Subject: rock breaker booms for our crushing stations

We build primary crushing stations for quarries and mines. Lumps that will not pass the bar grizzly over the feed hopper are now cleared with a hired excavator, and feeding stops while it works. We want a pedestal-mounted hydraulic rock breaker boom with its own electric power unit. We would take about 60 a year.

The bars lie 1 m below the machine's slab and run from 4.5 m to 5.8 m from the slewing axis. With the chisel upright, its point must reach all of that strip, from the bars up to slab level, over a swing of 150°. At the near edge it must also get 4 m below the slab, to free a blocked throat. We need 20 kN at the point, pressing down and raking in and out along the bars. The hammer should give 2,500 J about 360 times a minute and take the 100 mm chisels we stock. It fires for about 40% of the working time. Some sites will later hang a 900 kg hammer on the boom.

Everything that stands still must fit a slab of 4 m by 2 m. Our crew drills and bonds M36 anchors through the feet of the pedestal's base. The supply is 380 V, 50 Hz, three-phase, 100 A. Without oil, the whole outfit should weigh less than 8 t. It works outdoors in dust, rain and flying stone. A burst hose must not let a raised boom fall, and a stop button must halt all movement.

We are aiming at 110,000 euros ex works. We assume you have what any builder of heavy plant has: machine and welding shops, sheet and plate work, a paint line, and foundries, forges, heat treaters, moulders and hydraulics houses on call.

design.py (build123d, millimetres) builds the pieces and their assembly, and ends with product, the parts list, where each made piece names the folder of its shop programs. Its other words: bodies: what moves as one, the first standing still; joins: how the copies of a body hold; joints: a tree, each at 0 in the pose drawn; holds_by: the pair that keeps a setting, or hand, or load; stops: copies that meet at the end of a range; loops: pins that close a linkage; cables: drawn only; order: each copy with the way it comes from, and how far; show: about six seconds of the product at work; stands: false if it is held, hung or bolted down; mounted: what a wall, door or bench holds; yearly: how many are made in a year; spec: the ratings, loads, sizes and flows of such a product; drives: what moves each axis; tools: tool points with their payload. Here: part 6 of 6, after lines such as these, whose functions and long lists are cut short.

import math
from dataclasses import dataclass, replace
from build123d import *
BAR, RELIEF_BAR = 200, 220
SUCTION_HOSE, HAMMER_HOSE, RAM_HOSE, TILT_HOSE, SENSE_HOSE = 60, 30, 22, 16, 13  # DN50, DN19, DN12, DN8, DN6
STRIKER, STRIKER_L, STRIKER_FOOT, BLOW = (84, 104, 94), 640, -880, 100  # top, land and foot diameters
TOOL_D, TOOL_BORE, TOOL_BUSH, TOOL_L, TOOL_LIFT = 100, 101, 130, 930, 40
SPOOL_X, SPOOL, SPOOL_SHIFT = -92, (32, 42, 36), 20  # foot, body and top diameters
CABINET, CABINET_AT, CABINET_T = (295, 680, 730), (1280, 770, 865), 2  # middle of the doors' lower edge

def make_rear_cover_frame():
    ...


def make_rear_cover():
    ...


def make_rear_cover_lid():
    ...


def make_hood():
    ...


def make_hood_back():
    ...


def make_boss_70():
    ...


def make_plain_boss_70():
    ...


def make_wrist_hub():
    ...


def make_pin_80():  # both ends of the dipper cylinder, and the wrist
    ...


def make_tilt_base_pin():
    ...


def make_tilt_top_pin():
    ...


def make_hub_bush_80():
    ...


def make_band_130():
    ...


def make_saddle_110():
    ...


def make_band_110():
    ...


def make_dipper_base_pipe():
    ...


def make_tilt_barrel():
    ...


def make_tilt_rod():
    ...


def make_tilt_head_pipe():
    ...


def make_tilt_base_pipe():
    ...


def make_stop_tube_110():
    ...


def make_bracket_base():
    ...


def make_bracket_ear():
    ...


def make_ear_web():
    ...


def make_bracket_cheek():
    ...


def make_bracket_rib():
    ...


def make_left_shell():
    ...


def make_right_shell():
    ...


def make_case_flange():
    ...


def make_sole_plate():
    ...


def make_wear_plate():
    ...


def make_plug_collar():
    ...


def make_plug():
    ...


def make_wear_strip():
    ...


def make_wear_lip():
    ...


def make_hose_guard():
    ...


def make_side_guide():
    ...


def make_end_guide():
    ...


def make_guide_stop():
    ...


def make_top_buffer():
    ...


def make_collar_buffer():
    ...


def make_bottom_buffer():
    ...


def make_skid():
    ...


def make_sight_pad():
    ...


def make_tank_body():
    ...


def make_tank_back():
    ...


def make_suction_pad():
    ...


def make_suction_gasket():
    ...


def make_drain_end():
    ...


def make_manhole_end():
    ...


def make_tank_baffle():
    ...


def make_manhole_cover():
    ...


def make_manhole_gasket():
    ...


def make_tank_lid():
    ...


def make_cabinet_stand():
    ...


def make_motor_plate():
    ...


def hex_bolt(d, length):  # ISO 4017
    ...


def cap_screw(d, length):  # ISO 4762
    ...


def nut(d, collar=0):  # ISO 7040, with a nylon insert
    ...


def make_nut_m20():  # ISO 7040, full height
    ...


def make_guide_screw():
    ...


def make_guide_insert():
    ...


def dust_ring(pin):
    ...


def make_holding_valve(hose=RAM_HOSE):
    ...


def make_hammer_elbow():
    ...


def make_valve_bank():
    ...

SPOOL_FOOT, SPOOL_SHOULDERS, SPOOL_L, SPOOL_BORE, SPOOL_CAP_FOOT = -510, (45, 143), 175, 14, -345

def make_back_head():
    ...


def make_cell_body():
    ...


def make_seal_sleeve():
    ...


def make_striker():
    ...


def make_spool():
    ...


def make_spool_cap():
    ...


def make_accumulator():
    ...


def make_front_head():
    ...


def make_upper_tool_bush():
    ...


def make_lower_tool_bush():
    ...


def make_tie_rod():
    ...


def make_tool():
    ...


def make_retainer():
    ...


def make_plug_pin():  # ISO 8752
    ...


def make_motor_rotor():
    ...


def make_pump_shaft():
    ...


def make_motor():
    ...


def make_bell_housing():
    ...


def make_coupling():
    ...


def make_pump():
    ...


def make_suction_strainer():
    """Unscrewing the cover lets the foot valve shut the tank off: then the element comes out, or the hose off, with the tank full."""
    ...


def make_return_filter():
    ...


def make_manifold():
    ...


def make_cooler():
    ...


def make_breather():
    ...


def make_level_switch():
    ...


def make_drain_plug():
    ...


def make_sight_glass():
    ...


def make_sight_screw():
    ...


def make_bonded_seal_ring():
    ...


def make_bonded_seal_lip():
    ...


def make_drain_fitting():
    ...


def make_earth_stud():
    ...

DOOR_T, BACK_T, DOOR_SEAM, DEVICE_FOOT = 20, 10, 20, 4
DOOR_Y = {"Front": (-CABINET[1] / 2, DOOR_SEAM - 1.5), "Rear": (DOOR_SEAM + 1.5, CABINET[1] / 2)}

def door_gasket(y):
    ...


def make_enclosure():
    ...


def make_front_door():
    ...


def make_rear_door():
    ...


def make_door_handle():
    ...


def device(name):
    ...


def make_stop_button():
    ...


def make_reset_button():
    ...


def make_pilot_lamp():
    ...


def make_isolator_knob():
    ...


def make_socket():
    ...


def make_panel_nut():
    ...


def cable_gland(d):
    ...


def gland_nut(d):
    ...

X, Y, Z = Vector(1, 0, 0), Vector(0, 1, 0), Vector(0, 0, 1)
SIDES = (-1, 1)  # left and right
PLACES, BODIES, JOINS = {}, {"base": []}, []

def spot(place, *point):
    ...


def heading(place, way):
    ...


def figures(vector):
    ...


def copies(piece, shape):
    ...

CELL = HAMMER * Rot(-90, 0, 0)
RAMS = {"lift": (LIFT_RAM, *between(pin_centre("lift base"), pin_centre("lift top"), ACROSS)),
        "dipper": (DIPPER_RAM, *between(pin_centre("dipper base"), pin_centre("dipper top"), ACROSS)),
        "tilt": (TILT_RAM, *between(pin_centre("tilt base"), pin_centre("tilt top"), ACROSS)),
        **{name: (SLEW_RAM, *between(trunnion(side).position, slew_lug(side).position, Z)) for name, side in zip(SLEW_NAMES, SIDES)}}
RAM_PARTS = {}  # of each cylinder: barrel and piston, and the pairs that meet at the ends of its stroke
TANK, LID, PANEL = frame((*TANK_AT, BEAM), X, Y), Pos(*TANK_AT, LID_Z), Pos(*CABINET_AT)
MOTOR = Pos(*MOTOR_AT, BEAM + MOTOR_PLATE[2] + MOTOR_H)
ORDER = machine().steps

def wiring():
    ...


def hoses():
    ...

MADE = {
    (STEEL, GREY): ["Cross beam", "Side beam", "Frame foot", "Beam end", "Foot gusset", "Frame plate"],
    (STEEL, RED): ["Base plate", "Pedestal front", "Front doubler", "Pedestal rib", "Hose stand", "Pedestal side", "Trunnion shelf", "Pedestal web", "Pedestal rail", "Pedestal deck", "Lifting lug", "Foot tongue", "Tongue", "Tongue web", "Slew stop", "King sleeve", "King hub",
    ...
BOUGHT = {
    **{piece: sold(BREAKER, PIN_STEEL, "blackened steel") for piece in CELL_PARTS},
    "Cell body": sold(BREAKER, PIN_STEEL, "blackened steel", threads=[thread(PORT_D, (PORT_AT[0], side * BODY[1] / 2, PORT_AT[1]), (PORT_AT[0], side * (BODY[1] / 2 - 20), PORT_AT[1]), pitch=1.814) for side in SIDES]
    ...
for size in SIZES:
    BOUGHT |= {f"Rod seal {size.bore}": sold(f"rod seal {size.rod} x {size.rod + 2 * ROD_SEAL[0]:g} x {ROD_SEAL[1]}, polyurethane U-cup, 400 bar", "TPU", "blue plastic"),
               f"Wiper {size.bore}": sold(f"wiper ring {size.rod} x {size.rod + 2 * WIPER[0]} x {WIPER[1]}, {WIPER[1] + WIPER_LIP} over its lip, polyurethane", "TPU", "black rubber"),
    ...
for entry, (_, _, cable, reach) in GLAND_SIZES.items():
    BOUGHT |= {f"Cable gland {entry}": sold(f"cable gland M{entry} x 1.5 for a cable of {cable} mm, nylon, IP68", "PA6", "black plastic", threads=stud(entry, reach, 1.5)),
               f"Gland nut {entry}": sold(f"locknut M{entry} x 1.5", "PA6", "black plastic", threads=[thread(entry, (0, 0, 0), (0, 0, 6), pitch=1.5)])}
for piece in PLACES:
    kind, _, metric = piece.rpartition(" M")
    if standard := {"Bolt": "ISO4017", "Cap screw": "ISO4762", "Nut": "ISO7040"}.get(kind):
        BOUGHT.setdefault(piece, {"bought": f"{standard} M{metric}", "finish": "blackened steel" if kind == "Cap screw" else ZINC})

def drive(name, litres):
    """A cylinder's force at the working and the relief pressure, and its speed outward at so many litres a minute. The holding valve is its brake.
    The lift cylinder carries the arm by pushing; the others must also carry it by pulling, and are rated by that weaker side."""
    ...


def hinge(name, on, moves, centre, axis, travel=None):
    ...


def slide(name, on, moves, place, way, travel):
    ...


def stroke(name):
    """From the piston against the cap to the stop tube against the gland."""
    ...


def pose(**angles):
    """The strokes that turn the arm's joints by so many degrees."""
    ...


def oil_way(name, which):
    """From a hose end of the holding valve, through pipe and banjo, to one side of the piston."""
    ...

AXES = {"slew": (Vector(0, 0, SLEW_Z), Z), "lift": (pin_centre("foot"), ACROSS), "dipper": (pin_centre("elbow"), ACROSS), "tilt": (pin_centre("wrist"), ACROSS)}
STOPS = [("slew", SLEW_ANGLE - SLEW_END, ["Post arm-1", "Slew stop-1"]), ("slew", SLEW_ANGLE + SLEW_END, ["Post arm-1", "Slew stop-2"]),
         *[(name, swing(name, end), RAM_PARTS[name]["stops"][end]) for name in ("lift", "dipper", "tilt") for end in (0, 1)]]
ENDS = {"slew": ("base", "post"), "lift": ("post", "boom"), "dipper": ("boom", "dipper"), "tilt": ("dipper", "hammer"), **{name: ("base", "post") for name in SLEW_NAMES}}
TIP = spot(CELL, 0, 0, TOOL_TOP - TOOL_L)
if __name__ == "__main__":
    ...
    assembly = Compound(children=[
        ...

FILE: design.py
        *copies("Dipper base pipe", make_dipper_base_pipe()),  # Dipper base pipe
        *copies("Band 130", make_band_130()),  # Band 130
        *copies("Pin 80", make_pin_80()),  # Pin 80
        *copies("Bracket base", make_bracket_base()),  # Bracket base
        *copies("Bracket ear", make_bracket_ear()),  # Bracket ear
        *copies("Bracket cheek", make_bracket_cheek()),  # Bracket cheek
        *copies("Bracket rib", make_bracket_rib()),  # Bracket rib
        *copies("Ear web", make_ear_web()),  # Ear web
        *copies("Boss 70", make_boss_70()),  # Boss 70

        *copies("Plain boss 70", make_plain_boss_70()),  # Plain boss 70
        *copies("Wrist hub", make_wrist_hub()),  # Wrist hub
        *copies("Hub bush 80", make_hub_bush_80()),  # Hub bush 80
        *copies("Dust ring 80", dust_ring(80)),  # Dust ring 80
        *copies("Tilt barrel", make_tilt_barrel()),  # Tilt barrel
        *copies("Tilt rod", make_tilt_rod()),  # Tilt rod
        *copies("Stop tube 110", make_stop_tube_110()),  # Stop tube 110
        *copies("Tilt head pipe", make_tilt_head_pipe()),  # Tilt head pipe
        *copies("Saddle 110", make_saddle_110()),  # Saddle 110
        *copies("Tilt holding valve", make_holding_valve(TILT_HOSE)),  # Tilt holding valve
        *copies("Tilt base pipe", make_tilt_base_pipe()),  # Tilt base pipe
        *copies("Band 110", make_band_110()),  # Band 110
        *copies("Tilt base pin", make_tilt_base_pin()),  # Tilt base pin
        *copies("Tilt top pin", make_tilt_top_pin()),  # Tilt top pin
        *copies("Left shell", make_left_shell()),  # Left shell
        *copies("Right shell", make_right_shell()),  # Right shell
        *copies("Sole plate", make_sole_plate()),  # Sole plate
        *copies("Case flange", make_case_flange()),  # Case flange
        *copies("Wear plate", make_wear_plate()),  # Wear plate
        *copies("Plug collar", make_plug_collar()),  # Plug collar
        *copies("Hose guard", make_hose_guard()),  # Hose guard
        *copies("Wear strip", make_wear_strip()),  # Wear strip
        *copies("Wear lip", make_wear_lip()),  # Wear lip
        *copies("Guide stop", make_guide_stop()),  # Guide stop
        *copies("Side guide", make_side_guide()),  # Side guide
        *copies("Guide insert", make_guide_insert()),  # Guide insert
        *copies("Guide screw", make_guide_screw()),  # Guide screw
        *copies("End guide", make_end_guide()),  # End guide
        *copies("Bottom buffer", make_bottom_buffer()),  # Bottom buffer
        *copies("Cell body", make_cell_body()),  # Cell body
        *copies("Back head", make_back_head()),  # Back head
        *copies("Front head", make_front_head()),  # Front head
        *copies("Seal sleeve", make_seal_sleeve()),  # Seal sleeve
        *copies("Upper tool bush", make_upper_tool_bush()),  # Upper tool bush
        *copies("Lower tool bush", make_lower_tool_bush()),  # Lower tool bush
        *copies("Tie rod", make_tie_rod()),  # Tie rod
        *copies("Spool cap", make_spool_cap()),  # Spool cap
        *copies("Accumulator", make_accumulator()),  # Accumulator
        *copies("Striker", make_striker()),  # Striker
        *copies("Spool", make_spool()),  # Spool
        *copies("Collar buffer", make_collar_buffer()),  # Collar buffer
        *copies("Top buffer", make_top_buffer()),  # Top buffer
        *copies("Tool", make_tool()),  # Tool
        *copies("Retainer", make_retainer()),  # Retainer
        *copies("Plug", make_plug()),  # Plug
        *copies("Plug pin", make_plug_pin()),  # Plug pin
        *copies("Hammer elbow", make_hammer_elbow()),  # Hammer elbow
        *copies("Rear cover frame", make_rear_cover_frame()),  # Rear cover frame
        *copies("Rear cover lid", make_rear_cover_lid()),  # Rear cover lid
        *copies("Rear cover", make_rear_cover()),  # Rear cover
        *copies("Earth stud", make_earth_stud()),  # Earth stud
        *copies("Valve bank", make_valve_bank()),  # Valve bank
        *copies("Hood", make_hood()),  # Hood
        *copies("Hood back", make_hood_back()),  # Hood back
        *copies("Tank body", make_tank_body()),  # Tank body
        *copies("Tank back", make_tank_back()),  # Tank back
        *copies("Tank baffle", make_tank_baffle()),  # Tank baffle
        *copies("Drain end", make_drain_end()),  # Drain end
        *copies("Sight pad", make_sight_pad()),  # Sight pad
        *copies("Manhole end", make_manhole_end()),  # Manhole end
        *copies("Suction pad", make_suction_pad()),  # Suction pad
        *copies("Suction gasket", make_suction_gasket()),  # Suction gasket
        *copies("Suction strainer", make_suction_strainer()),  # Suction strainer
        *copies("Tank lid", make_tank_lid()),  # Tank lid
        *copies("Skid", make_skid()),  # Skid
        *copies("Motor plate", make_motor_plate()),  # Motor plate
        *copies("Cabinet stand", make_cabinet_stand()),  # Cabinet stand
        *copies("Drain plug", make_drain_plug()),  # Drain plug
        *copies("Manhole gasket", make_manhole_gasket()),  # Manhole gasket
        *copies("Manhole cover", make_manhole_cover()),  # Manhole cover
        *copies("Bonded seal ring", make_bonded_seal_ring()),  # Bonded seal ring
        *copies("Bonded seal lip", make_bonded_seal_lip()),  # Bonded seal lip
        *copies("Sight glass", make_sight_glass()),  # Sight glass
        *copies("Sight screw", make_sight_screw()),  # Sight screw
        *copies("Breather", make_breather()),  # Breather
        *copies("Level switch", make_level_switch()),  # Level switch
        *copies("Return filter", make_return_filter()),  # Return filter
        *copies("Manifold", make_manifold()),  # Manifold
        *copies("Cooler", make_cooler()),  # Cooler
        *copies("Drain fitting", make_drain_fitting()),  # Drain fitting
        *copies("Motor", make_motor()),  # Motor
        *copies("Motor rotor", make_motor_rotor()),  # Motor rotor
        *copies("Coupling", make_coupling()),  # Coupling
        *copies("Bell housing", make_bell_housing()),  # Bell housing
        *copies("Pump", make_pump()),  # Pump
        *copies("Pump shaft", make_pump_shaft()),  # Pump shaft
        *copies("Enclosure", make_enclosure()),  # Enclosure
        *copies("Front gasket", door_gasket(DOOR_Y["Front"])),  # Front gasket
        *copies("Rear gasket", door_gasket(DOOR_Y["Rear"])),  # Rear gasket
        *copies("Cable gland 40", cable_gland(40)),  # Cable gland 40
        *copies("Gland nut 40", gland_nut(40)),  # Gland nut 40
        *copies("Cable gland 20", cable_gland(20)),  # Cable gland 20
        *copies("Gland nut 20", gland_nut(20)),  # Gland nut 20
        *copies("Isolator", device("Isolator")),  # Isolator
        *copies("Contactor", device("Contactor")),  # Contactor
        *copies("Soft starter", device("Soft starter")),  # Soft starter
        *copies("Power supply", device("Power supply")),  # Power supply
        *copies("Valve controller", device("Valve controller")),  # Valve controller
        *copies("Fan breaker", device("Fan breaker")),  # Fan breaker
        *copies("Control breaker", device("Control breaker")),  # Control breaker
        *copies("Earth bar", device("Earth bar")),  # Earth bar
        *copies("Safety relay", device("Safety relay")),  # Safety relay
        *copies("Reset button", make_reset_button()),  # Reset button
        *copies("Socket", make_socket()),  # Socket
        *copies("Panel nut", make_panel_nut()),  # Panel nut
        *copies("Rear door", make_rear_door()),  # Rear door
        *copies("Stop button", make_stop_button()),  # Stop button
        *copies("Pilot lamp", make_pilot_lamp()),  # Pilot lamp
        *copies("Isolator knob", make_isolator_knob()),  # Isolator knob
        *copies("Front door", make_front_door()),  # Front door
        *copies("Door handle", make_door_handle()),  # Door handle
        *copies("Bolt M8x60", hex_bolt(8, 60)),  # Bolt M8x60
        *copies("Bolt M8x70", hex_bolt(8, 70)),  # Bolt M8x70
        *copies("Bolt M8x110", hex_bolt(8, 110)),  # Bolt M8x110
        *copies("Bolt M10x20", hex_bolt(10, 20)),  # Bolt M10x20
        *copies("Bolt M10x25", hex_bolt(10, 25)),  # Bolt M10x25
        *copies("Bolt M10x30", hex_bolt(10, 30)),  # Bolt M10x30
        *copies("Bolt M10x55", hex_bolt(10, 55)),  # Bolt M10x55
        *copies("Bolt M12x30", hex_bolt(12, 30)),  # Bolt M12x30
        *copies("Bolt M12x120", hex_bolt(12, 120)),  # Bolt M12x120
        *copies("Bolt M12x130", hex_bolt(12, 130)),  # Bolt M12x130
        *copies("Bolt M12x140", hex_bolt(12, 140)),  # Bolt M12x140
        *copies("Bolt M16x40", hex_bolt(16, 40)),  # Bolt M16x40
        *copies("Bolt M16x45", hex_bolt(16, 45)),  # Bolt M16x45
        *copies("Bolt M16x150", hex_bolt(16, 150)),  # Bolt M16x150
        *copies("Bolt M16x160", hex_bolt(16, 160)),  # Bolt M16x160
        *copies("Bolt M20x80", hex_bolt(20, 80)),  # Bolt M20x80
        *copies("Bolt M24x80", hex_bolt(24, 80)),  # Bolt M24x80
        *copies("Bolt M24x110", hex_bolt(24, 110)),  # Bolt M24x110
        *copies("Bolt M24x120", hex_bolt(24, 120)),  # Bolt M24x120
        *copies("Bolt M24x130", hex_bolt(24, 130)),  # Bolt M24x130
        *copies("Cap screw M6x12", cap_screw(6, 12)),  # Cap screw M6x12
        *copies("Cap screw M6x16", cap_screw(6, 16)),  # Cap screw M6x16
        *copies("Cap screw M8x12", cap_screw(8, 12)),  # Cap screw M8x12
        *copies("Cap screw M8x30", cap_screw(8, 30)),  # Cap screw M8x30
        *copies("Cap screw M12x50", cap_screw(12, 50)),  # Cap screw M12x50
        *copies("Cap screw M16x55", cap_screw(16, 55)),  # Cap screw M16x55
        *copies("Nut M10", nut(10)),  # Nut M10
        *copies("Nut M12", nut(12)),  # Nut M12
        *copies("Nut M16", nut(16)),  # Nut M16
        *copies("Nut M20", make_nut_m20()),  # Nut M20
    ])

product = {
    "name": "Pedestal hydraulic rock breaker boom",
    "yearly": 60,
    "pieces": {**{name: {"folder": name.lower().replace(" ", "_"), "material": material, "finish": finish} for (material, finish), names in MADE.items() for name in names}, **BOUGHT},
    "bodies": BODIES,
    # Welds are MAG: fillets, with bosses and hubs welded at both faces of their plates; butt welds in bevels at the barrels' caps and head rings and the rods' eyes, and at the seam of the hammer's housing.
    # Nuts lock by their nylon inserts. Screws in tapped steel go in with thread locker, which is not listed
    "joins": JOINS,
    "joints": [*[hinge(name, *ENDS[name], centre, axis, sorted(angle for joint, angle, _ in STOPS if joint == name)) for name, (centre, axis) in AXES.items()],
               *[hinge(f"{name} cylinder", ENDS[name][0], f"{name} barrel", place.position, heading(place, Z)) for name, (_, place, _) in RAMS.items()],
               *[slide(f"{name} stroke", f"{name} barrel", f"{name} rod", place, X, stroke(name)) for name, (_, place, _) in RAMS.items()],
               slide("blow", "hammer", "striker", CELL, Z, (0, BLOW)),
               slide("spool", "hammer", "spool", CELL * Pos(SPOOL_X, 0, SPOOL_FOOT), Z, (0, SPOOL_SHIFT)) | {"holds_by": "load"},
               slide("tool", "hammer", "tool", CELL, Z, (0, TOOL_LIFT)) | {"holds_by": "load"},
               hinge("pump", "base", "rotor", MOTOR.position, X),
               *[hinge(name, "base", name, spot(PANEL, DOOR_T, side * CABINET[1] / 2, CABINET[2] / 2), Z * -side, (0, 100)) | {"holds_by": "hand"} for name, side in zip(("front door", "rear door"), SIDES)]],
    "loops": [{"between": [f"{name} rod", ENDS[name][1]], "at": figures(spot(place, length, 0, 0)), "axis": figures(heading(place, Z))} for name, (_, place, length) in RAMS.items()],
    "stops": [{"joint": joint, "at": angle, "between": pair} for joint, angle, pair in STOPS],
    # The slew cylinders work as a pair from one valve section: 97 kN m in the middle; at the ends 15 outward and 32 back. The pump's motor runs steadily and is no axis.
    "drives": [drive("left slew", 20), drive("right slew", 20), drive("lift", 50), drive("dipper", 45), drive("tilt", 15),
               {"joint": "blow", "by": ["Cell body-1", "Striker-1"], "rated": 22000, "peak": 30000, "speed": 12000}],  # oil alone; with the gas
    "tools": [{"on": "Tool-1", "at": figures(TIP), "payload_kg": 200}],
    # Rails. 380 V three-phase with earth, 100 A, from the site: isolator, contactor, soft starter, pump motor (70 A); from the contactor, through a 1 A breaker, the cooler's fan (0.6 A).
    # 24 V, 10 A, from the power supply behind a 2 A breaker: to the safety relay, and to the valve controller, which serves the soft starter's run input, the lamp, the CAN bus to the valve's modules
    # and on to the slew sensor (by the first socket), the level and temperature switch (by the second) and the operator's joystick box (by the third; the box is left out).
    # The five solenoid modules (1 A each, by the first socket) and the contactor's coil are fed only through the safety relay. Its two channels run through the button on the door, the button on the far side,
    # and by the third socket through the button on the operator's box; any of them, or a pulled plug, stops the pump and centres the spools. After that, and after a loss of mains,
    # it closes again only when the reset button is pressed and the contactor's mirror contact shows it open. The earth bar is wired to both doors, the tank and the pedestal; motor and fan are earthed by a core of their cables.
    # Oil, 110 l/min up to 175 bar and 95 at 200: tank, pump, manifold, valve bank, cylinders and hammer; back through the cooler and the filter.
    # A thin line tells the pump the load's pressure; its case drain and the manifold's relief valve go straight into the tank.
    "cables": hoses() + wiring(),
    "order": ORDER,  # weldments are line bored and painted between their last weld and their first bush
    "show": [{"move": pose(lift=12, dipper=25, tilt=-37), "seconds": 1},
             {"move": {"slew": 88, "pump": 720}, "seconds": 1.5},
             {"move": pose(lift=-7, dipper=36, tilt=-29), "seconds": 1},
             {"move": {"tool": TOOL_LIFT}, "seconds": 0.2},
             *[{"move": {"blow": end, "spool": SPOOL_SHIFT * bool(end)}, "seconds": 0.15} for _ in range(3) for end in (BLOW, 0)],
             {"move": {"tool": 0, **pose(lift=6, dipper=10, tilt=-16)}, "seconds": 0.7},
             {"move": {"slew": 0, **pose(lift=0, dipper=0, tilt=0)}, "seconds": 1.2}],
    "stands": False,
    "mounted": [f"{piece}-{k + 1}" for piece in ("Frame foot", "Skid") for k in range(len(PLACES[piece]))],  # to the site's foundation
    # The rated load is 20 kN at the tool's point, pressing, or raking in and out.
    "spec": {"grams": 6250000, "volts": 380, "watts": 37000,
             "loads": [{"on": "Tool-1", "newtons": 20000, "way": [0, 0, 1], "at": figures(TIP)}, *[{"in": parts["drive"][0], "bar": RELIEF_BAR} for parts in RAM_PARTS.values()]],
             "flows": [oil_way("lift", 0), oil_way("lift", 1)]},
}
